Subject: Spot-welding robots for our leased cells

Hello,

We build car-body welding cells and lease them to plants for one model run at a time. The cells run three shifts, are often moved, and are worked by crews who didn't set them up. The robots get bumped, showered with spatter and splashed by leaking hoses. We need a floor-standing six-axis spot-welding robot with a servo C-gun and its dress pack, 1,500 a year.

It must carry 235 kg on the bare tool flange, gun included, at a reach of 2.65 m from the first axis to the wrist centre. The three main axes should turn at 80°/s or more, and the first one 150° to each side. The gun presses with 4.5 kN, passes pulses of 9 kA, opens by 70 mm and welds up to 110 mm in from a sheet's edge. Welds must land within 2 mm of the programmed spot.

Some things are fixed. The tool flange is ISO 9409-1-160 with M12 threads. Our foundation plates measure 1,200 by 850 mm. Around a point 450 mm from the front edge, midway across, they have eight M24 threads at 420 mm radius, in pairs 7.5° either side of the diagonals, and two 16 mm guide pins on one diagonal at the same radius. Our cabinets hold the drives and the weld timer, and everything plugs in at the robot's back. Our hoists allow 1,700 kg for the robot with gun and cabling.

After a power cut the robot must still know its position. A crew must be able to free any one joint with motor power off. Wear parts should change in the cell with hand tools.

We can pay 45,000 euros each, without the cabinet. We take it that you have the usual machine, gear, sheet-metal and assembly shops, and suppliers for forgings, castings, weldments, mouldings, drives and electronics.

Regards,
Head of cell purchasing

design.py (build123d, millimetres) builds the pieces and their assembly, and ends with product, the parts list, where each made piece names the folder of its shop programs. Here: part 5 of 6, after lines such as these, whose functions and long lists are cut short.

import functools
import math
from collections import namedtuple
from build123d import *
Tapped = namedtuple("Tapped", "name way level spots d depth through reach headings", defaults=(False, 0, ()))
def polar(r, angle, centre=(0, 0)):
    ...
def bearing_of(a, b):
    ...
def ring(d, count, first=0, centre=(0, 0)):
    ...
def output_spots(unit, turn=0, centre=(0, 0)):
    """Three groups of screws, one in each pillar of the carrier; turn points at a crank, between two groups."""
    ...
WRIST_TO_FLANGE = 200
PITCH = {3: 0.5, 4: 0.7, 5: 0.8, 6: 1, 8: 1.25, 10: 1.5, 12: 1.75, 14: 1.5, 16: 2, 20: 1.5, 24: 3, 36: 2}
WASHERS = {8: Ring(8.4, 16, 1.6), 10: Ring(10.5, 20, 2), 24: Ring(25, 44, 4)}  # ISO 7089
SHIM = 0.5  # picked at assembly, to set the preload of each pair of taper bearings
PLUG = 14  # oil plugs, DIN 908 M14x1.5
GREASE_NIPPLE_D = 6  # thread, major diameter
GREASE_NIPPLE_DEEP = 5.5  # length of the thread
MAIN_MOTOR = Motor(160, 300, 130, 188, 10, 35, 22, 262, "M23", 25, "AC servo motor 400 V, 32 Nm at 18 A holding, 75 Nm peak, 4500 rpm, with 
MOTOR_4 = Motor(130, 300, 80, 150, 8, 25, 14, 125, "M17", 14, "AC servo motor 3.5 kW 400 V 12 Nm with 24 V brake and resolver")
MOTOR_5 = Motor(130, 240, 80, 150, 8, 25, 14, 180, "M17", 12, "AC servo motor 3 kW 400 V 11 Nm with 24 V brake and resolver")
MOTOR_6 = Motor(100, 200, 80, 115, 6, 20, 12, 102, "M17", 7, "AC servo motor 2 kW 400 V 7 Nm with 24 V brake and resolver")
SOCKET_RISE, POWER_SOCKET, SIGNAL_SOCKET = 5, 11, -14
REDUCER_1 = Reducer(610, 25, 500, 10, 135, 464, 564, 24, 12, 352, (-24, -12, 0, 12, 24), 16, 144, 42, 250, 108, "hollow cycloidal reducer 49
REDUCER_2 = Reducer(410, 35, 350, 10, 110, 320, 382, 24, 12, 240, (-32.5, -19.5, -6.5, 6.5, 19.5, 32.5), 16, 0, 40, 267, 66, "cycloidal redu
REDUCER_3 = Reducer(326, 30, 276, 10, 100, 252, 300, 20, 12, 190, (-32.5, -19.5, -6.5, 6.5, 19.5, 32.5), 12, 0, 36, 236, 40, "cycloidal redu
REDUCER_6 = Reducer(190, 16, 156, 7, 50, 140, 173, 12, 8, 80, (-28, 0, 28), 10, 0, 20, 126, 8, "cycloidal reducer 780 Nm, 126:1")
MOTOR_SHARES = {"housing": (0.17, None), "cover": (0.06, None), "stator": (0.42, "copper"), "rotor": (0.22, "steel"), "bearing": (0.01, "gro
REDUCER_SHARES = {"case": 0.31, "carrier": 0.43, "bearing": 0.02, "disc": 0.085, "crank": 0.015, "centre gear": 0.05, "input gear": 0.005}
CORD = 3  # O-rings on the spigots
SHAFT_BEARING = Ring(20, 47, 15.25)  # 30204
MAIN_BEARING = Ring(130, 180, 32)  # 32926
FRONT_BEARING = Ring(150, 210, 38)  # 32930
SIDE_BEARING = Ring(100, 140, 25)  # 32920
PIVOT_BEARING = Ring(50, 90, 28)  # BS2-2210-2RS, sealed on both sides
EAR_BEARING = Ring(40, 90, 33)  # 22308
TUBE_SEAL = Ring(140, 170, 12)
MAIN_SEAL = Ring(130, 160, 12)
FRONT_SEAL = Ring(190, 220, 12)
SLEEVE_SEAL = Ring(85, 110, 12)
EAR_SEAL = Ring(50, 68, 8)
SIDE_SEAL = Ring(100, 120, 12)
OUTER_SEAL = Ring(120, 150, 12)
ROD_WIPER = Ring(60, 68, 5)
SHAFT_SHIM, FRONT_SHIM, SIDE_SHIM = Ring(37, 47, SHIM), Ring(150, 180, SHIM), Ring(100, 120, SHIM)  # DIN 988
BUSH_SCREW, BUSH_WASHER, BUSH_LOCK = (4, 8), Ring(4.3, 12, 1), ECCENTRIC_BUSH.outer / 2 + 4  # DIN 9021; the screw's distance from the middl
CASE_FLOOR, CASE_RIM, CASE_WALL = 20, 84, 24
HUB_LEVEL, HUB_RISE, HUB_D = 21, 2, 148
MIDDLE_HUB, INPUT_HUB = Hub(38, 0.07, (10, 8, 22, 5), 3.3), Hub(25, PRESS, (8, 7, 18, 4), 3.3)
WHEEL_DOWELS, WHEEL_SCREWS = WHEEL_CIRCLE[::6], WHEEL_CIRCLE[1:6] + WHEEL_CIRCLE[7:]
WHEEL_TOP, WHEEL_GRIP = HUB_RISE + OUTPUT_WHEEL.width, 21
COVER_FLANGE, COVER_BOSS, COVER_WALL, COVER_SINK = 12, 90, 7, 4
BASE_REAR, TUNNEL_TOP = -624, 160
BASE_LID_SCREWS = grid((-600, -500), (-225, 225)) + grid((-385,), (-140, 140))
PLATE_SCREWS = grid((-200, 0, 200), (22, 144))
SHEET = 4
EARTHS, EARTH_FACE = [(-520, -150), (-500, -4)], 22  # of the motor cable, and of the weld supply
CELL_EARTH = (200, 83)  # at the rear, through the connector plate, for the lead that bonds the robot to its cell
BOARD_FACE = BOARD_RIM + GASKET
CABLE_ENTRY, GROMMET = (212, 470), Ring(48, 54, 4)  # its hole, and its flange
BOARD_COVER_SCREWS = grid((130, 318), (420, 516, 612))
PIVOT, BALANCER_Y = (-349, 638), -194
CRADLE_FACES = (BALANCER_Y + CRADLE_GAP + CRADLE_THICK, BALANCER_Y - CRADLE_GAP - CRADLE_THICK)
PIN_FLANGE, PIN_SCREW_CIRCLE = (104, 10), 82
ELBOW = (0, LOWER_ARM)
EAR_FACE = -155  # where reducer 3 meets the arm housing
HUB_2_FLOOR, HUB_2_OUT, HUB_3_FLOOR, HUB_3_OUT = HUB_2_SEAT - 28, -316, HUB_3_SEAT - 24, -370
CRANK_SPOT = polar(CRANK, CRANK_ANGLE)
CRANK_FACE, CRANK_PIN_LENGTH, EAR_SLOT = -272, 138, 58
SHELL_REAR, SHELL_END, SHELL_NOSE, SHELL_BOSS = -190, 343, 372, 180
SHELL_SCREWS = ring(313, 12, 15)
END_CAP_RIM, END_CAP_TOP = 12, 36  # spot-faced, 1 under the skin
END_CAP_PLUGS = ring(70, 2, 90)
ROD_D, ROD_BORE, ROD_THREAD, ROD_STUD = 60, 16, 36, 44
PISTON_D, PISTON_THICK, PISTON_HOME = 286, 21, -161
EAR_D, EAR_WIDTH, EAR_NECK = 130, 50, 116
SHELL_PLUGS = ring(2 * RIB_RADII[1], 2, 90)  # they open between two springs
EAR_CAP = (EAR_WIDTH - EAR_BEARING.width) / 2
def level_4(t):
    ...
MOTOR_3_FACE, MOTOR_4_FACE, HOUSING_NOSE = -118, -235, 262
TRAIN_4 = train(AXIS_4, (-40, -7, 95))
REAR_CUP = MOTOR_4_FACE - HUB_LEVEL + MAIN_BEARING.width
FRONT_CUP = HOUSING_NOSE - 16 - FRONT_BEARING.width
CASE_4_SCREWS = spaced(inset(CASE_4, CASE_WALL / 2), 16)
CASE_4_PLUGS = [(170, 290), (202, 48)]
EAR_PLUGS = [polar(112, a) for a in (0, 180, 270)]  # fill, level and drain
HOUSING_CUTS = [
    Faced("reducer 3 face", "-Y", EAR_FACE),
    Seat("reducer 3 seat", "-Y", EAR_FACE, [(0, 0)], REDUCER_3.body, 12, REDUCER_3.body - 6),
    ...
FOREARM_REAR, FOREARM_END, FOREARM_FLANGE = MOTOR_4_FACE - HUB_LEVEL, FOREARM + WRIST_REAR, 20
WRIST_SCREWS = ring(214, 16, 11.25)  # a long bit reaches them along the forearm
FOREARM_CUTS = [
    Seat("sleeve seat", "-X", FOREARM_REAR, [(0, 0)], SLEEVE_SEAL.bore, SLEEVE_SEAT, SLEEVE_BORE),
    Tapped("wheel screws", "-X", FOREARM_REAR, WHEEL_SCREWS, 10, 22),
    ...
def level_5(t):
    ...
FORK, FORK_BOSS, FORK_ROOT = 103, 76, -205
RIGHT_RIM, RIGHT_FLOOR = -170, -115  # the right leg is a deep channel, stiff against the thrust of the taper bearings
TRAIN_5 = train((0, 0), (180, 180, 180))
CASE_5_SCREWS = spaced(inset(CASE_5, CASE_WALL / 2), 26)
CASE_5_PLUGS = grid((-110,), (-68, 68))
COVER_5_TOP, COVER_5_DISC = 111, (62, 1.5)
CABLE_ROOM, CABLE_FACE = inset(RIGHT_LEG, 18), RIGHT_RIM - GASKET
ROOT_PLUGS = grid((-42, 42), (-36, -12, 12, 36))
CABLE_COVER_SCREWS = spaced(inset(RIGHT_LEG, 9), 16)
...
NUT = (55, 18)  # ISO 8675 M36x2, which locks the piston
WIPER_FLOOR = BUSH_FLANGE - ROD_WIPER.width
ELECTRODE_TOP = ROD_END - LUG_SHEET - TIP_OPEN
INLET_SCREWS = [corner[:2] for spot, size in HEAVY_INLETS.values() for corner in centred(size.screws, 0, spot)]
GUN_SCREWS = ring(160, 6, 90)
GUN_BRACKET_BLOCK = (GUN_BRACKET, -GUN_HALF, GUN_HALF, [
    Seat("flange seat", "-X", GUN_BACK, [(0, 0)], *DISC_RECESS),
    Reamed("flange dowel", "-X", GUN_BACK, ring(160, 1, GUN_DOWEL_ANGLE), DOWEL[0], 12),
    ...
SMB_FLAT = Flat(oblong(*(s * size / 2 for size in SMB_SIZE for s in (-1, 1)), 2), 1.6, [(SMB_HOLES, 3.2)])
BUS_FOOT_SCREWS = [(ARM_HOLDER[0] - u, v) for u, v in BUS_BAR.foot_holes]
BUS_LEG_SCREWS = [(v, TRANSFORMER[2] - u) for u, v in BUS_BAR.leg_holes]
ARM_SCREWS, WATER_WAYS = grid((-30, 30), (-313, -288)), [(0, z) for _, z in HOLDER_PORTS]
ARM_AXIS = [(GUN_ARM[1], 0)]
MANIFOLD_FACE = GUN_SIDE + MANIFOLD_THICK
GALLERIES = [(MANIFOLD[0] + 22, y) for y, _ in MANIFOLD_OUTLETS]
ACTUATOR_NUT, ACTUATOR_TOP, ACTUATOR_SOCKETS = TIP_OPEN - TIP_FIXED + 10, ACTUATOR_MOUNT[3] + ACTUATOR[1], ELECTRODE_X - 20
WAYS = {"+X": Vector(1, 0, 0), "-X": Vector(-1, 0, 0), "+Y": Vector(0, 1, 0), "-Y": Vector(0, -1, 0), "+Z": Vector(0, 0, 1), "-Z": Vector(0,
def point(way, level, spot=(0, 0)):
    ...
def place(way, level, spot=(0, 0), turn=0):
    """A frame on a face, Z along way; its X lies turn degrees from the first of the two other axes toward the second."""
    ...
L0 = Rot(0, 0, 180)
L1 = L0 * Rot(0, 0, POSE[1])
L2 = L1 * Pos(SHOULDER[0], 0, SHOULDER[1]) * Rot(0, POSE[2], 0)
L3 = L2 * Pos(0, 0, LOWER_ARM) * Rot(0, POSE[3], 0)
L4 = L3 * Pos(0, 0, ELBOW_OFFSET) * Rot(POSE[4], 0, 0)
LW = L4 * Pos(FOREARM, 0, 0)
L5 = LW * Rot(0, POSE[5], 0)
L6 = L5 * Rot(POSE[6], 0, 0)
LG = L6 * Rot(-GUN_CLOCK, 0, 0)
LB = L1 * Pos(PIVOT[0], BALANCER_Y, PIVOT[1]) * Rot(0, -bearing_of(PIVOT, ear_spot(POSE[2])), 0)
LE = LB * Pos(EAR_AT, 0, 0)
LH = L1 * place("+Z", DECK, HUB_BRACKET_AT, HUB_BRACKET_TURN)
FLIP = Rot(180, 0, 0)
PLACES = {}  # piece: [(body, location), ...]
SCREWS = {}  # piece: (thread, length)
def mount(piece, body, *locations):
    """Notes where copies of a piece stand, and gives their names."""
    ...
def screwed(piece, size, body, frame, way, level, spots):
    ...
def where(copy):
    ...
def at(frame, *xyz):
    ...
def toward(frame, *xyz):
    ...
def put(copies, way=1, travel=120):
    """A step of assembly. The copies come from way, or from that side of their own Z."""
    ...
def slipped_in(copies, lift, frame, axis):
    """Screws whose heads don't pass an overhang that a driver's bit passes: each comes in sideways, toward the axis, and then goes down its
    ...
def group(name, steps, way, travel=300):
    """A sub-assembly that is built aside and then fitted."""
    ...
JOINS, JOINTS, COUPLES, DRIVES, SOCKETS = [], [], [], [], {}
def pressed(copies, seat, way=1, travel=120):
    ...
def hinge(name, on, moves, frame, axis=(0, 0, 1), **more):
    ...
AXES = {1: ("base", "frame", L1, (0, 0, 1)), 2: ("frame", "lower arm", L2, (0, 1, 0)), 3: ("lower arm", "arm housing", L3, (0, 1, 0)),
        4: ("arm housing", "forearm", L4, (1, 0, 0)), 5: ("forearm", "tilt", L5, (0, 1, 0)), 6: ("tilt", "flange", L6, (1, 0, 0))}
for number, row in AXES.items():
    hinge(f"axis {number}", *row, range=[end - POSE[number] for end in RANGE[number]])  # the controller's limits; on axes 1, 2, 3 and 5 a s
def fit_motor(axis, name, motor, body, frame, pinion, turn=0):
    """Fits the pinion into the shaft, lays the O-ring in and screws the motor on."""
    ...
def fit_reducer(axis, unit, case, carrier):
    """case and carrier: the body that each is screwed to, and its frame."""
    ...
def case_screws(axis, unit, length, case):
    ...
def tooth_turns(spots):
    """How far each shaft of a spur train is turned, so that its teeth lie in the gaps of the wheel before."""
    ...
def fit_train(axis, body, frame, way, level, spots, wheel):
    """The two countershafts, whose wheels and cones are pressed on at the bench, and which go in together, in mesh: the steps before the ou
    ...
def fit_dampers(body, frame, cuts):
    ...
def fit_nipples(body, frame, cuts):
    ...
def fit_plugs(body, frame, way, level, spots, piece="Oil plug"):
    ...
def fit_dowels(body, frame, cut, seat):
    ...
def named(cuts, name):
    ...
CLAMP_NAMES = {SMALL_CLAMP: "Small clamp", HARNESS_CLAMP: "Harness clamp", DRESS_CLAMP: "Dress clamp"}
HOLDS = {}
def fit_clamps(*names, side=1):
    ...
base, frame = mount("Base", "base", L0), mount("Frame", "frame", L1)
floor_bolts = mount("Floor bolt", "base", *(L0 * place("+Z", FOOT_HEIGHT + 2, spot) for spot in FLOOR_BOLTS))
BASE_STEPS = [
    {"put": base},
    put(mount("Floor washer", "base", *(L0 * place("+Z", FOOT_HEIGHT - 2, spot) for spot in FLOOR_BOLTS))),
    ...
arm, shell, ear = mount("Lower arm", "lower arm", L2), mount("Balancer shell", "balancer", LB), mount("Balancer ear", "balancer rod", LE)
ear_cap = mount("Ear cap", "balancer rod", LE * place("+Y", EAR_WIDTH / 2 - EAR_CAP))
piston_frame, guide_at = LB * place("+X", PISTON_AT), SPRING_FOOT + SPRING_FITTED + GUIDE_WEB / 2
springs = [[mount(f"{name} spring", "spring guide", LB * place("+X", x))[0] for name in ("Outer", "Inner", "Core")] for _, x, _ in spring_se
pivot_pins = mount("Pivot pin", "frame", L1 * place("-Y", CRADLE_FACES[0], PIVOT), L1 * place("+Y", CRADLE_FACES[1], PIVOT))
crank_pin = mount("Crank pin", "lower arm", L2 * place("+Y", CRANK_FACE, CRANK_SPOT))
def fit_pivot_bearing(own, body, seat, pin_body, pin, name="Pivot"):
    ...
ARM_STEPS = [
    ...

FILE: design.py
    {"group": "balancer", "steps": [
        put(shell),
        pressed(mount("Rod bush", "balancer", LB * place("+X", SHELL_NOSE)), shell, travel=150),
        fit_pivot_bearing(LB * place("+Y", SHELL_BOSS - PIVOT_BEARING.width), "balancer", shell, "frame", pivot_pins[0]),
        fit_pivot_bearing(LB * place("-Y", PIVOT_BEARING.width - SHELL_BOSS), "balancer", shell, "frame", pivot_pins[1]),
        *group("spring pack", [
            put(mount("Piston rod", "balancer rod", piston_frame)),
            put(mount("Piston", "balancer rod", piston_frame), -1),
            put(mount("Piston nut", "balancer rod", piston_frame * Pos(0, 0, -PISTON_THICK) * FLIP)),
            put(springs[0], travel=650),
            put(mount("Spring guide", "spring guide", LB * place("+X", guide_at)), travel=500),
            put(springs[1], travel=450),
        ], toward(LB, -1, 0, 0), 750),
        put(mount("End cap", "balancer", LB * place("-X", SHELL_REAR))),  # a press holds the springs at their fitted length until the crank pin is in
        put(screwed("End cap screw", (8, 25), "balancer", LB, "-X", SHELL_REAR - END_CAP_RIM, SHELL_SCREWS)),
        fit_plugs("balancer", where("End cap-1"), "+Z", END_CAP_TOP, END_CAP_PLUGS, "Small plug"),
        fit_plugs("balancer", LB, "+X", SHELL_JIG[0].level, SHELL_PLUGS, "Small plug"),
        fit_nipples("balancer", LB, SHELL_JIG),
        pressed(mount("Rod wiper", "balancer", LB * place("+X", SHELL_NOSE + WIPER_FLOOR)), ["Rod bush-1"], travel=200),
        *group("ear", [
            put(ear),
            fit_nipples("balancer rod", LE, EAR_JIG),
            fit_pivot_bearing(LE * place("+Y", -EAR_BEARING.width / 2), "balancer rod", ear, "lower arm", crank_pin[0], "Ear"),
            *group("ear cap", [put(ear_cap), put(mount("O-ring 90", "balancer rod", where(ear_cap[0]) * Pos(0, 0, EAR_CAP / 2 + 0.4))),
                               pressed(mount("Ear seal", "balancer rod", LE * place("-Y", EAR_WIDTH / 2)), ear_cap, -1)], toward(LE, 0, 1, 0)),
            pressed(mount("Ear seal", "balancer rod", LE * place("+Y", -EAR_WIDTH / 2)), ear, -1),
            put(mount("Ear spacer", "lower arm", LE * place("+Y", EAR_BEARING.width / 2))),
        ], toward(LB, 1, 0, 0)),
    ]},
    {"put": ["@balancer"], "path": [[260 * v for v in toward(LB, -1, 0, 0)], [700 * v for v in toward(LB, -1, 0, 0.4)]]},
    put(pivot_pins[:1], -1, 95),
    put(pivot_pins[1:], -1),
    put(crank_pin, -1, 250),
    put(screwed("Pin screw", (8, 25), "frame", L1, "+Y", CRADLE_FACES[0] + PIN_FLANGE[1], ring(PIN_SCREW_CIRCLE, 4, 45, PIVOT)), travel=40),
    put(screwed("Pin screw", (8, 25), "frame", L1, "-Y", CRADLE_FACES[1] - PIN_FLANGE[1], ring(PIN_SCREW_CIRCLE, 4, 45, PIVOT))),
    put(screwed("Pin screw", (8, 25), "lower arm", L2, "-Y", CRANK_FACE - PIN_FLANGE[1], ring(PIN_SCREW_CIRCLE, 4, 45, CRANK_SPOT))),
    put(mount("Port plug", "balancer", LB * place("-X", SHELL_REAR - END_CAP_TOP))),
    *group("hub bracket", [put(mount("Hub bracket", "frame", LH)), *fit_clamps("hub")], toward(LH, -1, 0, 0.05)),
    put(screwed("Bracket screw", (8, 20), "frame", LH, "+Z", BRACKET_SHEET, HUB_BRACKET.foot_holes), travel=40),
    *group("mast", [put(mount("Mast", "frame", L1 * place("-Y", MAST_FACE + BRACKET_SHEET))), *fit_clamps("mast")], toward(L1, 0, 1, 0)),
    put(screwed("Bracket screw", (8, 20), "frame", L1, "+Y", MAST_FACE + BRACKET_SHEET, MAST_SCREWS)),
]
JOINS.append([*ear_cap, *ear, "press"])
hinge("balancer pivot", "frame", "balancer", LB, (0, 1, 0))
for name, body in (("balancer stroke", "balancer rod"), ("guide travel", "spring guide")):
    JOINTS.append({"name": name, "type": "slide", "on": "balancer", "moves": body, "at": at(LB, 0, 0, 0), "axis": toward(LB, 1, 0, 0)})
COUPLES.append({"follows": "guide travel", "drive": "balancer stroke", "ratio": 0.5, "between": ["Outer spring-1", "Piston-1"]})  # no gearing: two like sets of springs keep the guide midway

# ---- Upper arm
housing, housing_cover, forearm = mount("Arm housing", "arm housing", L3), mount("Housing cover", "arm housing", L3), mount("Forearm", "forearm", L4)
case_3 = ("arm housing", L3 * place("-Y", EAR_FACE))
rear_seat, front_seat, wheel_4 = L4 * place("-X", REAR_CUP), L4 * place("+X", FRONT_CUP), mount("Output wheel", "forearm", L4 * place("-X", FOREARM_REAR))
first_4, train_4, cover_4 = fit_train(4, "arm housing", L3, "-X", level_4, TRAIN_4, wheel_4)

UPPER_ARM_STEPS = [
    *group("upper arm", [
        put(housing),
        pressed(mount("Main seal", "arm housing", L4 * place("-X", REAR_CUP + 14)), housing),
        pressed(mount("Main bearing cup", "arm housing", rear_seat), housing),
        pressed(mount("Front bearing cup", "arm housing", front_seat), housing),
        *group("forearm", [
            put(forearm),
            pressed(mount("Front seal", "arm housing", L4 * place("-X", HOUSING_NOSE - 1)), housing, travel=550),  # it rides in on the forearm, and a split ring drives it home
            put(mount("Front shim", "forearm", front_seat * Pos(0, 0, FRONT_BEARING.width)), -1, 550),
            pressed(mount("Front bearing cone", "forearm", front_seat), forearm, -1, 550),
            fit_dowels("forearm", L4, named(FOREARM_CUTS, "wheel dowels"), forearm),
            fit_dowels("forearm", L4, named(FOREARM_CUTS, "wrist dowel"), forearm),
            pressed(mount("Cable sleeve", "forearm", L4 * place("-X", MOTOR_4_FACE)), forearm),
            *fit_clamps("forearm"),
        ], toward(L4, 1, 0, 0), 700),
        pressed(mount("Main bearing cone", "forearm", rear_seat), forearm, travel=150),
        *first_4,
        put(wheel_4),
        put(screwed("Wheel screw", (10, 40), "forearm", where(wheel_4[0]), "+Z", WHEEL_GRIP, WHEEL_SCREWS)),
        *train_4,
        fit_dowels("arm housing", L3, named(HOUSING_CUTS, "cover dowels"), housing),
        *group("housing cover", [put(housing_cover), *cover_4, pressed(mount("Sleeve seal", "arm housing", L4 * place("+X", level_4(COVER_BOSS + 13))), housing_cover), *fit_clamps("housing rear")], toward(L3, -1, 0, 0)),
        put(screwed("Gear cover screw", (8, 20), "arm housing", L3, "-X", level_4(CASE_RIM + COVER_FLANGE - COVER_SINK), CASE_4_SCREWS)),
        fit_plugs("arm housing", L3, "+X", MOTOR_4_FACE - 3, CASE_4_PLUGS, "Small plug"),
        fit_plugs("arm housing", L3, "+Y", MOTOR_3_FACE - 4, EAR_PLUGS, "Small plug"),
        fit_nipples("arm housing", L3, HOUSING_JIG),
        *fit_motor(4, "Motor 4", MOTOR_4, "arm housing", L3 * place("-X", MOTOR_4_FACE, TRAIN_4[3], -90), "Motor pinion", -90 - tooth_turns(TRAIN_4)[3]),
        *group("reducer 3", fit_reducer(3, REDUCER_3, case_3, ("lower arm", L2 * place("-Y", EAR_FACE, ELBOW))), toward(L3, 0, -1, 0)),
        case_screws(3, REDUCER_3, 50, case_3),
        *fit_clamps("housing top", "housing side", "housing under"),
    ], toward(L3, 0, 1, 0)),
    put(screwed("Reducer 3 output screw", (12, 40), "lower arm", L2, "-Y", HUB_3_FLOOR + 2, output_spots(REDUCER_3, 0, ELBOW)), travel=180),
    *fit_motor(3, "Main motor", MAIN_MOTOR, "arm housing", L3 * place("-Y", MOTOR_3_FACE, turn=180), "Reducer 3 input gear"),
    *group("elbow bracket", [put(mount("Elbow bracket", "arm housing", L3 * Pos(0, 0, ELBOW_PAD_FACE - BRACKET_SHEET))), *fit_clamps("elbow")], toward(L3, 0, 0, -1), 150),
    put(screwed("Bracket screw", (8, 20), "arm housing", L3, "-Z", ELBOW_PAD_FACE - BRACKET_SHEET, ELBOW_SCREWS)),
]

# ---- Wrist
wrist, wrist_cover, tilt = mount("Wrist housing", "forearm", LW), mount("Wrist cover", "forearm", LW), mount("Tilt housing", "tilt", L5)
left, right = mount("Left trunnion", "tilt", L5 * place("+Y", TRUNNION_SEAT)), mount("Right trunnion", "tilt", L5 * place("-Y", -TRUNNION_SEAT))
left_seat, right_seat = LW * place("+Y", level_5(HUB_LEVEL) - MAIN_BEARING.width), LW * place("-Y", RIGHT_FLOOR + SIDE_BEARING.width)
wheel_5, case_6 = mount("Output wheel", "tilt", L5 * place("+Y", level_5(HUB_LEVEL))), ("tilt", L5 * place("+X", TILT_FRONT))
disc_frame = L6 * place("+X", WRIST_TO_FLANGE - DISC_THICK)
first_5, train_5, cover_5 = fit_train(5, "forearm", LW, "+Y", level_5, TRAIN_5, wheel_5)
WRIST_STEPS = [
    *group("wrist", [
        put(wrist),
        *fit_dampers("forearm", LW, WRIST_JIG),
        {"put": mount("Small plug", "forearm", *(LW * place("-Y", FORK + 0.5, spot) for spot in CASE_5_PLUGS)),
         "path": [[60 * v for v in toward(LW, 0, -1, 0)], [400 * v for v in toward(LW, 1, -0.15, 0)]]},  # in through the fork
        fit_plugs("forearm", LW, "-Y", RIGHT_FLOOR, CASE_5_PLUGS, "Small plug"),
        fit_plugs("forearm", LW, "+X", FORK_ROOT, ROOT_PLUGS, "Small plug"),
        fit_nipples("forearm", LW, WRIST_JIG),
        pressed(mount("Main seal", "forearm", LW * place("+Y", FORK_BOSS + 1)), wrist),
        pressed(mount("Main bearing cup", "forearm", left_seat), wrist),
        pressed(mount("Side seal", "forearm", right_seat * Pos(0, 0, -SIDE_SEAL.width - 1)), wrist),
        pressed(mount("Side bearing cup", "forearm", right_seat), wrist),
        pressed(mount("Outer seal", "forearm", LW * place("-Y", RIGHT_FLOOR - 1)), wrist),  # its lip looks outward, and lets spent grease by
        *group("tilt", [
            put(tilt),
            *group("reducer 6", fit_reducer(6, REDUCER_6, case_6, ("flange", L6 * place("+X", TILT_FRONT))), toward(L5, 1, 0, 0)),
            case_screws(6, REDUCER_6, 25, case_6),
            *fit_motor(6, "Motor 6", MOTOR_6, "tilt", L5 * place("+X", MOTOR_6_FACE, turn=180), "Reducer 6 input gear"),
            fit_plugs("tilt", L5, "+Z", TILT_PLUG_FACE, TILT_PLUG, "Small plug"),
            fit_dowels("flange", where("Reducer 6 carrier-1"), CARRIER_DOWELS, ["Reducer 6 carrier-1"]),
            put(mount("Tool disc", "flange", disc_frame)),
            put(screwed("Disc screw", (10, 20), "flange", disc_frame, "+Z", DISC_GRIP, output_spots(REDUCER_6))),
        ], toward(L5, 1, 0, 0)),
        put(left),
        pressed(mount("Main bearing cone", "tilt", left_seat), left),
        *first_5,
        put(wheel_5),
        pressed(mount("Long dowel", "tilt", *(L5 * place("+Y", TRUNNION_SEAT - 12, spot) for spot in WHEEL_DOWELS)), tilt),
        put(screwed("Long wheel screw", (10, 90), "tilt", where(wheel_5[0]), "+Z", WHEEL_GRIP, WHEEL_SCREWS)),
        *group("right trunnion", [put(right), put(mount("Side shim", "tilt", right_seat * Pos(0, 0, SIDE_BEARING.width)), -1), pressed(mount("Side bearing cone", "tilt", right_seat), right, -1)], toward(LW, 0, -1, 0)),
        put(screwed("Trunnion screw", (6, 70), "tilt", L5, "-Y", RIGHT_FLOOR - SHIM - SIDE_FLANGE[1], SIDE_SCREWS)),
        *train_5,
        fit_dowels("forearm", LW, named(WRIST_CUTS, "cover dowels"), wrist),
        *group("wrist cover", [put(wrist_cover), *cover_5, fit_plugs("forearm", LW, "+Y", level_5(COVER_5_TOP), COVER_5_PLUGS)], toward(LW, 0, 1, 0)),
        put(screwed("Gear cover screw", (8, 20), "forearm", LW, "+Y", level_5(CASE_RIM + COVER_FLANGE - COVER_SINK), CASE_5_SCREWS)),
        *fit_motor(5, "Motor 5", MOTOR_5, "forearm", LW * place("+Y", FORK, TRAIN_5[3], 180), "Motor pinion", 180 - tooth_turns(TRAIN_5)[3]),
    ], toward(LW, 1, 0, 0)),
    *slipped_in(screwed("Wrist screw", (10, 35), "forearm", L4, "-X", FOREARM_END - FOREARM_FLANGE, WRIST_SCREWS), 36, L4, (1, 0, 0)),
]

# ---- Gun
holder, gun_arm = mount("Arm holder", "flange", LG), mount("Gun arm", "flange", LG)
fixed_tip, moving_tip = LG * place("-Z", TIP_FIXED, (ELECTRODE_X, 0)), LG * place("+Z", TIP_OPEN, (ELECTRODE_X, 0))
fixed, moving = mount("Fixed electrode", "flange", fixed_tip), mount("Moving electrode", "gun rod", moving_tip)
left_plate, right_plate = mount("Side plate", "flange", LG), mount("Right side plate", "flange", LG)
gun_sides = (("+Y", 1), ("-Y", -1))
holder_fittings = mount("Hose fitting", "flange", *(LG * place("+Y", HOLDER_HALF, spot) for spot in HOLDER_PORTS))
transformer_fittings = mount("Hose fitting", "flange", *(LG * place("-Y", -GUN_HALF, spot) for spot in TRANSFORMER_INLETS + TRANSFORMER_OUTLETS))
electrode_fittings = mount("Hose fitting", "gun rod", *(moving_tip * place("-Y", ELECTRODE_PORT_FACE, spot) for spot in ELECTRODE_PORTS))
insulators = mount("Insulating plate", "flange", LG * place("-Y", GUN_HALF), LG * place("-Y", -HOLDER_HALF))


def on_both_sides(piece, level, spots):
    return [put(mount(piece, "flange", *(LG * place(way, side * level, spot) for spot in spots))) for way, side in gun_sides]


manifold_fittings = mount("Hose fitting", "flange", *(LG * place("-X", MANIFOLD[0], spot) for spot in MANIFOLD_INLETS + MANIFOLD_OUTLETS))
GUN_STEPS = [
    pressed(mount("Flange pin", "flange", L6 * place("+X", WRIST_TO_FLANGE - 14, DISC_CIRCLE[0])), ["Tool disc-1"]),
    put(mount("Process flange", "flange", L6 * place("+X", WRIST_TO_FLANGE))),
    put(screwed("Flange screw", (12, 35), "flange", L6, "+X", WRIST_TO_FLANGE + SPOOL_FLANGE, DISC_CIRCLE[1::2]), travel=200),
    fit_dowels("flange", where("Process flange-1"), named(SPOOL_CUTS, "gun dowel"), ["Process flange-1"]),
    put(mount("Gun bracket", "flange", LG), toward(LG, 1, 0, 0)),
    put(screwed("Gun screw", (12, 45), "flange", LG, "+X", GUN_FRONT, GUN_SCREWS)),
    *group("gun", [
        put(holder),
        put(mount("Arm O-ring", "flange", LG * place("-Z", ARM_TOP + 0.4 * CORD, ARM_AXIS[0]))),
        put(gun_arm, -1),
        put(mount("Arm clamp", "flange", LG), toward(LG, 1, 0, 0)),
        put(screwed("Arm clamp screw", (10, 55), "flange", LG, "+X", ARM_CLAMP[1], ARM_SCREWS)),
        {**pressed(mount("Bent feed tube", "flange", LG), holder), "in_place": "threaded"},  # its ferrule goes in first, and the arm slides over it
        pressed(fixed, gun_arm, -1),
        pressed(mount("Electrode cap", "flange", fixed_tip), fixed, -1),
        fit_plugs("flange", LG, "+X", GUN_ARM[4], [(0, GUN_ARM[2])], "Large water plug"),
        fit_plugs("flange", LG, "+X", ARM_HOLDER[1], WATER_WAYS, "Water plug"),
        put(mount("Bus bar", "flange", LG * place("-Z", TRANSFORMER[2], (ARM_HOLDER[0], 0), 180)), toward(LG, -1, 0, 0)),
        put(screwed("Bus bar screw", (10, 25), "flange", LG, "-X", ARM_HOLDER[0] - BUS_SHEET, BUS_LEG_SCREWS)),
        put(mount("Transformer", "flange", LG)),
        put(screwed("Bus bar screw", (10, 25), "flange", LG, "-Z", TRANSFORMER[2] - BUS_SHEET, BUS_FOOT_SCREWS)),
        put(transformer_fittings),
        put(insulators[1:]),
        put(right_plate, toward(LG, 0, -1, 0), 220),
        *group("actuator", [
            put(mount("Actuator mount", "flange", LG)),
            put(mount("Actuator", "flange", LG) + mount("Actuator rod", "gun rod", LG * Pos(ELECTRODE_X, 0, 0))),
            put(screwed("Actuator screw", (8, 40), "flange", LG, "-Z", ACTUATOR_MOUNT[2], ACTUATOR_SCREWS)),
            put(mount("Jumper lug", "gun rod", LG * Pos(ELECTRODE_X, 0, ROD_END - LUG_SHEET)), -1),
            *group("moving electrode", [
                put(moving),
                pressed(mount("Straight feed tube", "gun rod", moving_tip), moving, travel=300),
                fit_plugs("gun rod", moving_tip, "+Z", ELECTRODE_TOP + 30, [(0, 0)], "Small water plug"),
                put(electrode_fittings),
            ], toward(LG, 0, 0, -1), 120),
            pressed(mount("Electrode cap", "gun rod", moving_tip), moving, -1),
        ], toward(LG, 0, 1, 0)),
        put(insulators[:1], -1),
        put(left_plate, toward(LG, 0, 1, 0), 220),
        *on_both_sides("Insulating bush", GUN_SIDE, ARM_HOLDER_SCREWS),
        *on_both_sides("Holder washer", GUN_SIDE + BUSH_COLLAR, ARM_HOLDER_SCREWS),
        *(put(screwed("Holder screw", (10, 45), "flange", LG, way, side * (GUN_SIDE + BUSH_COLLAR + WASHERS[10].width), ARM_HOLDER_SCREWS)) for way, side in gun_sides),
        *(put(screwed("Side plate screw", (10, 40), "flange", LG, way, side * GUN_SIDE, TRANSFORMER_SCREWS + MOUNT_SCREWS)) for way, side in gun_sides),
        put(holder_fittings),
        put(mount("Manifold", "flange", LG), toward(LG, 0, 1, 0)),
        put(screwed("Manifold screw", (8, 70), "flange", LG, "+Y", MANIFOLD_FACE, MANIFOLD_SCREWS)),
        fit_plugs("flange", LG, "+Z", MANIFOLD[3], GALLERIES, "Small water plug"),
        put(manifold_fittings, travel=30),
        *(put(mount("Gun cover", "flange", LG * place(way, side * GUN_SIDE, GUN_COVER[0], bearing_of(*GUN_COVER)))) for way, side in gun_sides),
        *on_both_sides("Cover sleeve", GUN_SIDE + GUN_COVER_SIZE[1], GUN_COVER_POSTS),
        *(put(screwed("Cover screw", (6, 12), "flange", LG, way, side * (GUN_SIDE + GUN_COVER_SIZE[1] + SLEEVE_COLLAR), GUN_COVER_POSTS)) for way, side in gun_sides),
    ], toward(LG, 1, 0, 0)),
    *(fit_dowels("flange", LG, cut, ["Gun bracket-1"]) for cut in GUN_BRACKET_BLOCK[-1] if cut.name == "side plate dowels"),
    *(put(screwed("Side plate screw", (10, 40), "flange", LG, way, side * GUN_SIDE, BRACKET_SCREWS)) for way, side in gun_sides),
    *fit_clamps("gun", side=toward(LG, -1, 0, 3)),
]
JOINTS.append({"name": "gun", "type": "slide", "on": "flange", "moves": "gun rod", "at": at(moving_tip, 0, 0, 0), "axis": toward(LG, 0, 0, -1), "range": [-GUN_RETRACT, TIP_OPEN - TIP_FIXED]})
DRIVES.append({"joint": "gun", "by": ["Actuator-1", "Actuator rod-1"], "rated": WELD_FORCE, "peak": 7000, "speed": 250, "brake": True})

# ---- Electrics and covers
PLATE_FACE, BOARD_LEVEL = BASE_REAR - SHEET, BOARD_FACE - BOARD_GAP
inlets = {name: mount(f"Inlet M{d}", "base", L0 * place("-X", PLATE_FACE, spot)) for name, (spot, d) in ROUND_INLETS.items()}
water_inlets = mount("Bulkhead union", "base", *(L0 * place("-X", PLATE_FACE, spot) for spot in WATER_INLETS))
inlet_nuts = [mount(f"Lock nut M{d}", "base", L0 * place("+X", BASE_REAR, spot))[0] for spot, d in [*ROUND_INLETS.values(), *((spot, UNION[0]) for spot in WATER_INLETS)]]
buttons = mount("Brake button", "frame", *(L1 * place("+Y", BOARD_FACE + SHEET, spot) for spot in BUTTONS))
JOINS.extend([button, "Brake board-1", "solder"] for button in buttons)
ELECTRIC_STEPS = [
    *group("connector plate", [
        put(mount("Connector plate", "base", L0 * place("+X", PLATE_FACE))),
        *(put(mount(name, "base", L0 * place("-X", PLATE_FACE, spot))) for name, (spot, _) in HEAVY_INLETS.items()),
        put(screwed("Inlet screw", (4, 10), "base", L0, "-X", PLATE_FACE - 5, INLET_SCREWS)),
        put(sum(inlets.values(), water_inlets)),
        put(inlet_nuts),
    ], toward(L0, -1, 0, 0)),
    put(screwed("Cover screw", (6, 12), "base", L0, "-X", PLATE_FACE, PLATE_SCREWS)),
    put(mount("Earth washer", "base", L0 * place("-X", PLATE_FACE, CELL_EARTH))),
    put(screwed("Earth screw", (8, 16), "base", L0, "-X", PLATE_FACE - WASHERS[8].width, [CELL_EARTH])),
    put(mount("Cover gasket", "frame", L1 * place("-Y", BOARD_FACE)), -1),
    *group("board cover", [
        put(mount("Board cover", "frame", L1 * place("-Y", BOARD_FACE + SHEET))),
        put(buttons),
        put(mount("Button nut", "frame", *(L1 * place("-Y", BOARD_FACE, spot) for spot in BUTTONS))),
        put(mount("Button guard", "frame", L1 * place("-Y", BOARD_FACE + SHEET + GUARD_THICK)), -1),
        put(screwed("Guard screw", (4, 12), "frame", L1, "+Y", BOARD_FACE + SHEET + GUARD_THICK, GUARD_SCREWS)),
        put(mount("Standoff", "frame", *(L1 * place("-Y", BOARD_FACE, spot) for spot in STANDOFFS))),
        put(mount("Measurement board", "frame", L1 * place("-Y", BOARD_LEVEL, SMB_AT))),
        put(mount("Brake board", "frame", L1 * place("-Y", BOARD_LEVEL, BRAKE_BOARD_AT))),
        put(screwed("Board screw", (3, 6), "frame", L1, "-Y", BOARD_LEVEL - SMB_FLAT.thick, STANDOFFS)),
        put(mount("Battery", "frame", L1 * place("-Y", BOARD_FACE, BATTERY_AT))),
        put(screwed("Battery screw", (4, 8), "frame", L1, "-Y", BOARD_FACE - BATTERY_TAB, BATTERY_SCREWS)),
    ], toward(L1, 0, 1, 0)),
    put(screwed("Board cover screw", (6, 16), "frame", L1, "+Y", BOARD_FACE + SHEET, BOARD_COVER_SCREWS)),
    put(mount("Wrist gasket", "forearm", LW * place("-Y", RIGHT_RIM))),
    put(mount("Cable cover", "forearm", LW), toward(LW, 0, -1, 0)),
    put(screwed("Cable cover screw", (6, 16), "forearm", LW, "-Y", CABLE_FACE - CABLE_COVER[0], CABLE_COVER_SCREWS)),
    *fit_clamps("fork"),
    put(mount("Base lid", "base", L0 * Pos(0, 0, TUNNEL_TOP))),
    put(screwed("Cover screw", (6, 12), "base", L0, "+Z", TUNNEL_TOP + SHEET, BASE_LID_SCREWS)),
]

# ---- Wiring. The drives, the weld timer, the fuses of every rail and the stop circuit stand in the cabinet; a stop takes the motor power and the brake release away.
# Motor power: six inverters, 400 V, 14 A a phase and 42 A peak (axes 1 to 3) or 7 A and 17 A, from the power inlet to each motor's power plug.
# Brake release and service supply: 24 V, 3.6 A each, from the power inlet to the brake board; from there 0.6 A to each motor's brake.
# With the cabinet dead, the plug of a 24 V battery takes the place of the power plug, and feeds the service supply through poles 25 and 27.
# Measurement: 24 V, 0.3 A and RS-485 from the signal inlet to the measurement board, which reads six resolvers and thermistors; 7.2 V battery.
# Gun: weld inverter 500 V, 180 A at 11% duty (60 A rms) to the transformer; a seventh drive with brake and resolver to the actuator; two circuits of cooling water, 4 l/min each.
# Thermal switch: a 24 V loop, 50 mA, from its own inlet through the transformer; if it opens or its cable breaks, the weld timer stops. The cell's water unit watches the flow.
# Earth: a core to each motor and to the transformer; the base is bonded to the motor cable with 4 mm2, and to the weld supply with 16 mm2.
RESOLVER_NETS = ("EXC", "GND", "SIN{}", "MID", "COS{}", "MID", "PTC{}", "GND")
LINK_NETS, BRAKE_SUPPLY_NETS = ("+24V", "GND", "BUS_A", "BUS_B"), ("SERVICE", "RELEASE", "GND", "GND")
CORE_COLOURS = ("white", "brown", "green", "yellow", "grey", "pink", "blue", "red")
PHASES = {"U": "black", "V": "brown", "W": "grey", "PE": "green-yellow"}
WELD_CORES = (("WELD_U", "black", 60), ("WELD_V", "black", 60), ("PE", "green-yellow", 0))  # each is a sheathed cable of its own
HOSES, HOSE_D = ("red", "blue", "black", "green"), 18  # return and supply of the fixed arm; the same of transformer and moving electrode


def end(on, by, frame, xyz, out, **more):
    return {"on": on, "by": by, "at": at(frame, *xyz), "out": toward(frame, *out), **more}


def inlet_end(copy, by, depth=16, **more):
    return end("Connector plate-1", by, where(copy), (0, 0, -depth), (0, 0, -1), drawn=copy, **more)


def hose_end(copy, side=1):
    return end(copy, "fitting", where(copy), (0, 0, FITTING[3] if side > 0 else -UNION[2]), (0, 0, side))


def led(frame, *points):
    return [at(frame, *p) for p in points]


def covered(cover, *via):
    return {"via": list(via), "cover": cover}


def cable(kind, d, start, finish, cores=()):
    return {"kind": kind, "d": d, "from": start, "to": finish, **({"cores": [[net, str(a), str(b), colour, amps] for net, a, b, colour, amps in cores]} if cores else {})}


def motor_cables(axis):
    size, d, amps = ("4", 12, 14) if axis <= 3 else ("1.5", 8.5, 7)
    return [
        cable(f"4x{size} screened robot cable", d, "power", f"motor {axis}", [(net if net == "PE" else f"{net}{axis}", 4 * axis - 4 + k, k, colour, amps * (net != "PE")) for k, (net, colour) in enumerate(PHASES.items(), 1)]),
        cable("2x0.5 robot cable", 4.6, "brakes", f"motor {axis}", [(f"BRAKE{axis}", axis, 5, "red", 0.6), ("GND", axis + 6, 6, "blue", 0.6)]),
        cable("4x2x0.14 screened robot cable", 5.6, "resolvers 1-3" if axis <= 3 else "resolvers 4-6", f"resolver {axis}",
              [(net.format(axis), (axis - 1) % 3 * 4 + k // 2 + k % 2 * 12 + 1, k + 1, CORE_COLOURS[k], 0.05) for k, net in enumerate(RESOLVER_NETS)]),
    ]


def harness(name, after, ends, runs, cables=(), wires=(), breakouts=()):
    """Runs name ends and holds in turn, with the free length and the fitter's points between them."""
    holds = {**HOLDS, **{key: {"at": at(frame, *xyz), "along": toward(frame, *along)} for key, frame, xyz, along in breakouts}}
    used = [stop for run in runs for stop in (run["via"] if isinstance(run, dict) else run)]
    return {"name": name, "after": after, "ends": ends, "holds": {key: hold for key, hold in holds.items() if key in used}, "runs": runs, "cables": list(cables), "wires": list(wires)}


ROBOT_HARNESS = harness(
    "Robot harness", "@connector plate",
    ends={
        "power": inlet_end("Power inlet-1", "heavy-duty 32", 22, amps=16),  # poles 13 to 28; the others bear 40 A
        "signal": inlet_end(*inlets["signal"], "M12 4"),
        "earth": end("Earth screw-1", "ring M8", L0, (*EARTHS[0], EARTH_FACE), (1, 0, 0), row=[0, 0, 1]),
        **{name: {"board": "Measurement board-1", "ref": f"J{k}", "keyed": "coding ribs"} for k, name in enumerate(("resolvers 1-3", "resolvers 4-6", "link"), 1)},
        **{name: {"board": "Brake board-1", "ref": f"J{k}", "keyed": "coding ribs"} for k, name in enumerate(("brake supply", "brakes"), 1)},
        **{f"motor {axis}": end(copy, f"{plug} 6", frame, (0, POWER_SOCKET, 0), (1, 0, 0), keyed="label") for axis, (copy, frame, plug) in SOCKETS.items()},
        **{f"resolver {axis}": end(copy, "M12 8", frame, (0, SIGNAL_SOCKET, 0), (1, 0, 0), keyed="label") for axis, (copy, frame, _) in SOCKETS.items()},
    },
    breakouts=[("split", L1, (123, -138, PEDESTAL + HARNESS_CLAMP.high / 2), (*polar(1, CLAMPS["deck"][5]), 0))],
    runs=[
        covered("ties", "power", 225, "base harness"),
        ["signal", 245, "base harness"],
        ["power", 220, *led(L0, (-530, -105, 45), (-465, -120, 28)), "earth"],
        ["base harness", 1025, *led(L0, (-200, -40, 50), (-70, -32, 58), (-5, -26, 150), (-5, -26, 470), (35, -62, 555)), "deck", 40, "split"],
        covered("ties", "split", 270, *led(L1, (190, -160, 530), (220, -90, 478)), "entry"),
        ["entry", 225, *led(L1, (240, 85, 452)), "resolvers 1-3"],
        ["entry", 240, *led(L1, (265, 75, 455)), "resolvers 4-6"],
        ["entry", 260, *led(L1, (212, 85, 510), (214, 115, 575)), "link"],
        ["entry", 235, *led(L1, (178, 80, 480)), "brake supply"],
        covered("ties", "entry", 265, *led(L1, (195, 85, 510), (170, 120, 580)), "brakes"),
        covered("ties", "entry", 275, *led(L1, (190, 100, 500), (170, 134, 580)), "exit"),
        *(["exit", length, *led(L1, (140, 180, 740), (70, 260, 700), (20, 262, 655)), name] for name, length in (("motor 1", 365), ("resolver 1", 390))),
        *(["exit", length, *led(L1, (140, 175, 745), (100, 245, 780), (125, 292, 780)), name] for name, length in (("motor 2", 315), ("resolver 2", 340))),
        covered("ties", "split", 405, *led(L1, (175, -210, 515), (238, -340, 455)), "hub"),
        ["hub", 780, *led(L1, (275, -350, 690)), *led(L2, (0, -270, 40), (40, -250, 250)), "arm inside low"],
        covered("ties", "arm inside low", 260, "arm inside high"),
        ["arm inside high", 1070, *led(L2, (-30, -304, 830), (-135, -302, 880), (-280, -270, 930)), *led(L3, (-240, -120, -40)), "housing under"],
        ["housing under", 150, "motor 3"],
        ["housing under", 140, "resolver 3"],
        *(["housing under", 300, *led(L3, (-200, 190, 15), (-150, 215, -5)), name] for name in ("motor 4", "resolver 4")),
        covered("ties", "housing under", 490, *led(L3, (-235, 160, -20), (-325, 170, -32), (-376, 155, 60)), "housing rear"),
        covered("sleeve", "housing rear", 1215, *led(L3, (-395, 130, 300), (-445, 80, 295), (-450, 34, 235), (-380, 27, 205), (0, 30, 205), (300, 40, 200)), "forearm"),  # greased, so that it slides on the dress pack's sleeve
        ["forearm", 270, "motor 5"],
        ["forearm", 280, "resolver 5"],
        *(["forearm", length, *led(LW, (-520, -10, 2 * z), (-440, -60, 3 * z), (-395, -140, 3 * z), (-260, -162, z), (-80, y, z)), name] for name, length, y, z in (("motor 6", 835, -186, -11), ("resolver 6", 805, -170, 14))),
    ],
    cables=[
        *(row for axis in AXES for row in motor_cables(axis)),
        cable("4x0.75 robot cable", 6.4, "power", "brake supply", [(net, 25 + k, k + 1, CORE_COLOURS[k], 3.6) for k, net in enumerate(BRAKE_SUPPLY_NETS)]),
        cable("2x2x0.34 screened robot cable", 6, "signal", "link", [(net, k + 1, k + 1, CORE_COLOURS[k], 0.3) for k, net in enumerate(LINK_NETS)]),
    ],
    wires=[["PE", "power.29", "earth.1", "4 mm2 flex green-yellow"]])
BATTERY_LEAD = harness(
    "Battery lead", "Battery-1",
    ends={"battery": end("Battery-1", "lead", where("Battery-1"), (20, 15, BATTERY[2]), (0, 0, 1)), "board": {"board": "Measurement board-1", "ref": "J4"}},
    runs=[["battery", 185, *led(L1, (298, 135, 490), (298, 140, 565)), "board"]],
    wires=[["VBAT", "battery.1", "board.1", "AWG24 red", 0.01], ["GND", "battery.2", "board.2", "AWG24 black", 0.01]])
DRESS_PACK = harness(
    "Dress pack", HOLDS["fork"]["by"],
    ends={
        "weld": inlet_end("Weld inlet-1", "heavy-duty 4", 22, amps=100),  # pole 4 is the earth terminal of its frame
        "thermal switch": inlet_end(*inlets["thermal switch"], "M12 4", keyed="B-coded"),
        "earth": end("Earth screw-2", "ring M8", L0, (*EARTHS[1], EARTH_FACE), (-1, 0, 0), row=[0, 0, 1]),
        "gun power": inlet_end(*inlets["gun power"], "M17 6"),
        "gun signal": inlet_end(*inlets["gun signal"], "M12 8"),
        "transformer": end("Transformer-1", "heavy-duty 3", LG, point("Y", -GUN_HALF - 28, WELD_SOCKET), (0, -1, 0), row=toward(LG, 0, 0, 1), amps=100, fitted_in_place=True),
        "transformer switch": end("Transformer-1", "M12 4", LG, point("Y", -GUN_HALF - 28, SWITCH_SOCKET), (0, -1, 0)),
        "gun motor": end("Actuator-1", "M17 6", LG, (ACTUATOR_SOCKETS, POWER_SOCKET, ACTUATOR_TOP), (0, 0, 1)),
        "gun resolver": end("Actuator-1", "M12 8", LG, (ACTUATOR_SOCKETS, SIGNAL_SOCKET, ACTUATOR_TOP), (0, 0, 1)),
        **{f"{colour} inlet": hose_end(copy, -1) for colour, copy in zip(HOSES, water_inlets)},
        **{f"{colour} port": hose_end(copy) for colour, copy in zip(HOSES, manifold_fittings[:2] + transformer_fittings[:2])},
    },
    runs=[
        ["weld", 210, "base dress"],
        ["weld", 110, "earth"],
        *([name, 235, "base dress"] for name in ("gun power", "gun signal")),
        ["thermal switch", 240, "base dress"],
        *([f"{colour} inlet", 235, "base dress"] for colour in HOSES),
        covered("sleeve", "base dress", 1140, *led(L0, (-200, 45, 48), (-65, 34, 52), (5, 26, 150), (5, 26, 400)), "riser"),
        covered("ties", "riser", 1000, *led(L1, (0, 45, 860), (10, 125, 890), (10, 220, 830), (-50, 290, 730), (-170, 295, 675), (-300, 210, 675), (-380, 105, 730)), "mast"),
        ["mast", 1480, *led(L1, (-375, 60, 905), (-320, -30, 935), (-240, -150, 900), (-170, -320, 850), (-40, -420, 830)), *led(L2, (-90, -410, 130), (40, -385, 270)), "arm low"],
        covered("ties", "arm low", 695, *led(L2, (55, -390, 620), (70, -430, 810), (150, -440, 960)), "arm high"),
        ["arm high", 800, *led(L3, (240, -215, -85), (170, -160, -190), (50, -150, -255), (-70, -110, -245), (-110, -20, -195), (-30, 45, -160)), "elbow"],
        covered("ties", "elbow", 1010, *led(L3, (150, 125, -165), (260, 160, -160), (350, 170, -70), (370, 165, 80), (345, 150, 240), (285, 85, 345)), "housing top"),
        covered("ties", "housing top", 370, *led(L3, (130, -85, 355), (50, -155, 305)), "housing side"),
        covered("sleeve", "housing side", 2160, *led(L3, (-270, -175, 275), (-410, -160, 240), (-475, -90, 210), (-410, -14, 200), (-200, -12, 200), (0, -18, 200), (300, -20, 200), (460, -80, 200), (600, -185, 190), (780, -240, 175), (900, -242, 178)), "fork"),
        covered("sleeve", "fork", 1230, *led(LG, (20, -228, -55), (120, -175, -145), (220, -85, -205), (310, 30, -205), (335, 130, -125), (325, 148, -10), (317, 100, 85)), "gun"),
        *(["gun", length, *led(LG, (318, -130, 190), (345, -115, 275), (395, -25, 330), (440, y - 40, 320), (485, y, z + 4)), f"{colour} port"] for colour, length, (y, z) in zip(HOSES, (600, 630), MANIFOLD_INLETS)),
        *(["gun", 385, *led(LG, (322, -150, 175), (385, -220, z + 10), (450, -185, z)), f"{colour} port"] for colour, (_, z) in zip(HOSES[2:], TRANSFORMER_INLETS)),
        covered("sleeve", "gun", 460, *led(LG, (315, -170, 160), (365, -265, 125), (450, -265, 90)), "transformer"),
        ["gun", 390, *led(LG, (315, -150, 140), (375, -205, 55), (455, -200, 15)), "transformer switch"],
        *(["gun", 860, *led(LG, (335, -120, 215), (425, -95, 335), (590, -30, 400), (715, 0, 385), (762, 0, 290)), name] for name in ("gun motor", "gun resolver")),
    ],

    cables=[
        *(cable(f"{colour} water hose", HOSE_D, f"{colour} inlet", f"{colour} port") for colour in HOSES),
        cable("6x1 screened robot cable", 8.5, "gun power", "gun motor", [(net, k, k, colour, 4) for k, (net, colour) in enumerate(zip(("U7", "V7", "W7", "PE", "BRAKE7", "GND"), (*PHASES.values(), "red", "blue")), 1)]),
        cable("4x2x0.14 screened robot cable", 5.6, "gun signal", "gun resolver", [(net.format(7), k + 1, k + 1, CORE_COLOURS[k], 0.05) for k, net in enumerate(RESOLVER_NETS)]),
        cable("2x0.5 robot cable", 4.6, "thermal switch", "transformer switch", [("THERMAL_A", 1, 1, "brown", 0.05), ("THERMAL_B", 2, 2, "white", 0.05)]),
        *(cable(f"{colour} 1x35 robot cable, 600 V, PUR sheath", 12.6, "weld", "transformer", [(net, k, k, colour, amps)]) for k, (net, colour, amps) in enumerate(WELD_CORES, 1)),
    ],
    wires=[["PE", "weld.4", "earth.1", "16 mm2 flex green-yellow"]])
GUN_HOSES = [harness(
    f"Gun hose, {colour}", "@gun",
    ends={"manifold": hose_end(outlet), "holder": hose_end(port)},
    runs=[["manifold", length, *led(LG, (505, y + 5, 190), (500, y + 15, 90), (530, y + 30, -50), (560, y + 55, -170)), "holder"]],
    cables=[cable(f"{colour} water hose", HOSE_D, "manifold", "holder")]) for colour, outlet, port, length, y in zip(HOSES, manifold_fittings[2:], holder_fittings, (625, 580), (125, 150))]
ELECTRODE_HOSES = [harness(
    f"Electrode hose, {colour}", "@gun",
    ends={"transformer": hose_end(outlet), "electrode": hose_end(port)},
    runs=[["transformer", 525, *led(LG, (510, -195, z - 15), (620, -220, z - 70), (750, -165, z - 125)), "electrode"]],
    cables=[cable(f"{colour} water hose", HOSE_D, "transformer", "electrode")]) for colour, outlet, port, (_, z) in zip(HOSES[::-1], transformer_fittings[2:], electrode_fittings, TRANSFORMER_OUTLETS)]
WELD_SHUNT = harness(
    "Weld shunt", "@actuator",
    ends={"transformer": end("Transformer-1", "lead", LG, (TERMINAL[1] - 13, 0, TERMINAL[3]), (0, 0, 1), row=toward(LG, 0, 1, 0), pitch=SHUNT_PITCH),
          "lug": end("Jumper lug-1", "weld", where("Jumper lug-1"), (SHUNT_FOOT, 0, LUG_SHEET), (0, 0, 1), row=toward(LG, 0, 1, 0), pitch=SHUNT_PITCH)},
    runs=[covered("bonded", "transformer", 470, *led(LG, (562, 0, 50), (630, 0, 100), (698, 0, 30)), "lug")],
    wires=[["WELD", f"transformer.{k}", f"lug.{k}", "70 mm2 flex black"] for k in range(1, SHUNT_ROPES + 1)])
HARNESSES = [ROBOT_HARNESS, BATTERY_LEAD, DRESS_PACK, *GUN_HOSES, *ELECTRODE_HOSES, WELD_SHUNT]

# ---- Parts list
WHITE, IRON, CAST_ALUMINIUM, ALUMINIUM, GEAR_STEEL = "#e6e3da paint", "ductile iron", "aluminium A356", "aluminium 6061-T6", "case-hardening steel 16MnCr5"
BRASS = "brass CW617N"
MADE = [  # material, finish, pieces
    (IRON, WHITE, "Base, Frame, Lower arm, Balancer shell, End cap, Balancer ear, Arm housing, Forearm, Wrist housing, Tilt housing"),
    (CAST_ALUMINIUM, WHITE, "Housing cover, Wrist cover, Cable cover"),
    (GEAR_STEEL, "ground steel", "Output wheel, Middle wheel, Input wheel, Output pinion, Middle pinion, Motor pinion"),
    ("alloy steel 42CrMo4", "steel", "Crank pin, Left trunnion, Right trunnion, Tool disc"),
    ("alloy steel 42CrMo4", WHITE, "Pivot pin"),
    ("steel C45", "chrome", "Piston rod"),
    ("steel C45", "steel", "Piston"),
    ("structural steel S355", "zinc steel", "Cable tube, Cable sleeve"),
    ("alloy steel 42CrMo4", WHITE, "Stop pin"),
    ("free-cutting steel 11SMnPb30", "blackened steel", "Calibration post"),
    (IRON, "cast iron", "Spring guide"),
    ("phosphor bronze", "bronze", "Rod bush"),
    (ALUMINIUM, "aluminium", "Ear cap, Gun bracket"),
    (BRASS, "brass", "Arm holder"),
    (ALUMINIUM, "aluminium", "Actuator mount"),
    (CAST_ALUMINIUM, "#bdb9b0 paint", "Side plate"),
    (ALUMINIUM, "#cfc3a8 paint", "Manifold"),
    (ALUMINIUM, "black paint", "Process flange"),
    ("spring steel", "blackened steel", "Outer spring, Inner spring, Core spring"),
    ("rubber NBR", "#c9c6bd rubber", "Damper"),
    ("mild steel S235", WHITE, "Base lid, Board cover, Hub bracket, Riser plate"),
    ("mild steel S235", "zinc steel", "Connector plate, Mast"),
    ("acetal (POM)", "black plastic", "Button guard"),
    ("PC-ABS V0", "#b9b7b0 plastic", "Gun cover"),
    ("copper", "copper", "Gun arm, Moving electrode, Fixed electrode, Bus bar, Jumper lug"),  # CuCrZr
    ("FR4", "green", "Measurement board, Brake board"),
    ("phenolic laminate", "#6b4226 plastic", "Insulating plate, Insulating bush"),
    ("free-cutting steel 11SMnPb30", "zinc steel", "Damper sleeve"),
    ("mild steel S235", WHITE, "Window plate"),
    (BRASS, "brass", "Arm clamp"),
    ("alloy steel 42CrMo4", "steel", "Eccentric bush, Ear spacer"),
    ("rubber NBR", "black rubber", "Cover gasket, Wrist gasket"),
    (CAST_ALUMINIUM, "#bdb9b0 paint", "Right side plate"),
    ("mild steel S235", "zinc steel", "Elbow bracket"),
]
PIECES = {name: {"folder": name.lower().replace(" ", "_"), "material": material, "finish": finish} for material, finish, names in MADE for name in names.split(", ")}


def buy(name, label, finish, grams=None, material="steel", **more):
    PIECES[name] = {"bought": label, "finish": finish, "material": material, **({"grams": round(grams)} if grams else {}), **more}


def thread(male, d, start, end, pitch=None):
    return {"male": male, "d": d, "pitch": pitch or PITCH[d], "from": [0, 0, start], "to": [0, 0, end]}


def tapped(cuts):
    return [{"male": False, "d": cut.d, "pitch": PITCH[cut.d], "from": list(point(cut.way, cut.level, spot)), "to": list(point(cut.way, cut.level, spot) - WAYS[cut.way] * cut.depth)} for cut in cuts for spot in cut.spots]


MOTORS = {"Main motor": MAIN_MOTOR, "Motor 4": MOTOR_4, "Motor 5": MOTOR_5, "Motor 6": MOTOR_6}
REDUCERS = {"Reducer 1": REDUCER_1, "Reducer 2": REDUCER_2, "Reducer 3": REDUCER_3, "Reducer 6": REDUCER_6}
for name, motor in MOTORS.items():
    for part, (share, finish) in MOTOR_SHARES.items():
        buy(f"{name} {part}", motor.label, finish or WHITE, motor.kg * 1000 * share)
for name, unit in REDUCERS.items():
    for part, share in REDUCER_SHARES.items():
        if f"{name} {part}" in PLACES:
            buy(f"{name} {part}", unit.label, WHITE if part == "case" else "ground steel", unit.kg * 1000 * share)
    if not unit.bore:
        PIECES[f"{name} carrier"]["threads"] = tapped([Tapped("screws", "+Z", unit.length, output_spots(unit), unit.out_screw, 1.7 * unit.out_screw)])
for name, number, size in (("Shaft", 30204, SHAFT_BEARING), ("Main", 32926, MAIN_BEARING), ("Front", 32930, FRONT_BEARING), ("Side", 32920, SIDE_BEARING)):
    for part in ("cup", "cone"):
        buy(f"{name} bearing {part}", "taper roller bearing {}, {} x {} x {}".format(number, *size), "ground steel", material="bearing steel 100Cr6")
for part in ("outer", "inner"):
    buy(f"Pivot bearing {part} ring", "sealed spherical roller bearing BS2-2210-2RS, 50 x 90 x 28", "ground steel", material="bearing steel 100Cr6")
    buy(f"Ear bearing {part} ring", "spherical roller bearing 22308, 40 x 90 x 33", "ground steel", material="bearing steel 100Cr6")
for name, size in (("Tube", TUBE_SEAL), ("Main", MAIN_SEAL), ("Front", FRONT_SEAL), ("Sleeve", SLEEVE_SEAL), ("Ear", EAR_SEAL), ("Side", SIDE_SEAL), ("Outer", OUTER_SEAL)):
    buy(f"{name} seal", "rotary shaft seal {} x {} x {}, type A, nbr".format(*size), "black rubber", material="rubber NBR")
for name, size in (("Shaft", SHAFT_SHIM), ("Front", FRONT_SHIM), ("Side", SIDE_SHIM)):
    buy(f"{name} shim", "shim ring {} x {} x {}, steel, DIN 988".format(*size), "steel")
for name, bundle in (("Entry", 27), ("Exit", 22)):
    buy(f"{name} grommet", f"slit rubber grommet for a {GROMMET.bore} mm hole, {GROMMET.bore} x {bundle}", "black rubber", material="rubber NBR")
O_RINGS = {spigot: spigot - 5 for spigot in (80, 90, 130, 156, 276, 350, 500)}
for spigot, inside in O_RINGS.items():
    PIECES[f"O-ring {spigot}"] = {"bought": f"ORING {inside}x{CORD}"}
for name, (d, length) in SCREWS.items():
    PIECES[name] = {"bought": f"ISO4762 M{d}x{length}", "finish": "blackened steel"}  # class 12.9, set with thread locker like the piston rod in its ear
for size, name in CLAMP_NAMES.items():
    buy(name, f"split cable clamp DIN 3015, {size.bore} mm", "black plastic", material="PP")
for d in {d for _, d in ROUND_INLETS.values()}:
    buy(f"Inlet M{d}", f"circular panel connector, thread M{d}x1.5", "nickel", material="brass", threads=[thread(True, d, 0, -16, 1.5)])
for d in {d for _, d in ROUND_INLETS.values()} | {UNION[0]}:
    buy(f"Lock nut M{d}", f"lock nut M{d}x1.5", "nickel", material="brass", threads=[thread(False, d, 0, 5, 1.5)])
for oil, water, d in (("Oil plug", "Water plug", PLUG), ("Port plug", "Large water plug", 20), ("Small plug", "Small water plug", 10)):
    buy(oil, f"collared screw plug M{d}x1.5 with captive seal, steel", "blackened steel", threads=[thread(True, d, 0, -10)])
    buy(water, f"collared screw plug M{d}x1.5 with captive seal, brass", "brass", material="brass", threads=[thread(True, d, 0, -10)])
PIECES.update({
    "Floor washer": {"bought": "ISO7089 M24", "finish": "blackened steel"},
    "Earth washer": {"bought": "ISO7089 M8", "finish": "zinc steel"},
    "Holder washer": {"bought": "ISO7089 M10", "finish": "blackened steel"},
    "Arm O-ring": {"bought": f"ORING {ARM_O_RING}x{CORD}"},
    "Dowel": {"bought": "ISO2338 8x20"},
    "Long dowel": {"bought": "ISO2338 8x80"},
    "Flange pin": {"bought": "ISO2338 12x30"},
})
buy("Floor bolt", "hexagon foundation bolt M24x100", "blackened steel", hosted=True)
for name, size in (("Middle", MIDDLE_HUB), ("Input", INPUT_HUB)):
    buy(f"{name} wheel key", "parallel key DIN6885 A {}x{}x{}".format(*size.key), "steel")
buy("Bush washer", "large plain washer {} x {} x {}, steel, DIN 9021".format(*BUSH_WASHER), "blackened steel")
buy("Rod wiper", "metal-cased rod wiper seal {} x {} x {}, nbr".format(*ROD_WIPER), "black rubber", material="rubber NBR")
buy("Grease nipple", "grease nipple M6, DIN 71412 A, straight", "zinc steel", 3, "zinc steel", threads=[thread(True, GREASE_NIPPLE_D, -GREASE_NIPPLE_DEEP, 0)])
buy("Bulkhead union", "bulkhead union M20x1.5 with two ends for water hose 18x12", "brass", material="brass", threads=[thread(True, UNION[0], 0, -UNION[1])])
buy("Brake button", "sealed panel push button 12 mm, momentary, raised, 2 A", "black plastic", 6, "stainless steel 304", threads=[thread(True, BUTTON[0], 0, -12, 0.75)])
buy("Button nut", "panel nut M12x0.75, sold with its button", "nickel", material="brass", threads=[thread(False, BUTTON[0], 0, 3, 0.75)])
buy("Piston nut", "thin nut ISO8675 M36x2", "steel", threads=[thread(False, ROD_THREAD, 0, NUT[1])])
buy("Standoff", f"hexagon standoff M3x{BOARD_GAP}, male and female", "brass", material="brass", threads=[thread(True, 3, 0, -SHEET), thread(False, 3, BOARD_GAP, 3)])
buy("Battery", "primary lithium battery pack 7.2 V with fuse, protection diode and plug, in a case with two lugs", "black plastic", 110, "ABS")
buy("Power inlet", "heavy-duty panel connector size 24B, 32 poles: four modules of 4 x 40 A, 830 V, and two of 8 x 16 A, 400 V", "grey paint", 420, "aluminium")
buy("Weld inlet", "heavy-duty panel connector size 10B: three single modules of 100 A, 830 V, for 10 to 35 mm2, in a frame with earth terminal", "grey paint", 330, "aluminium")
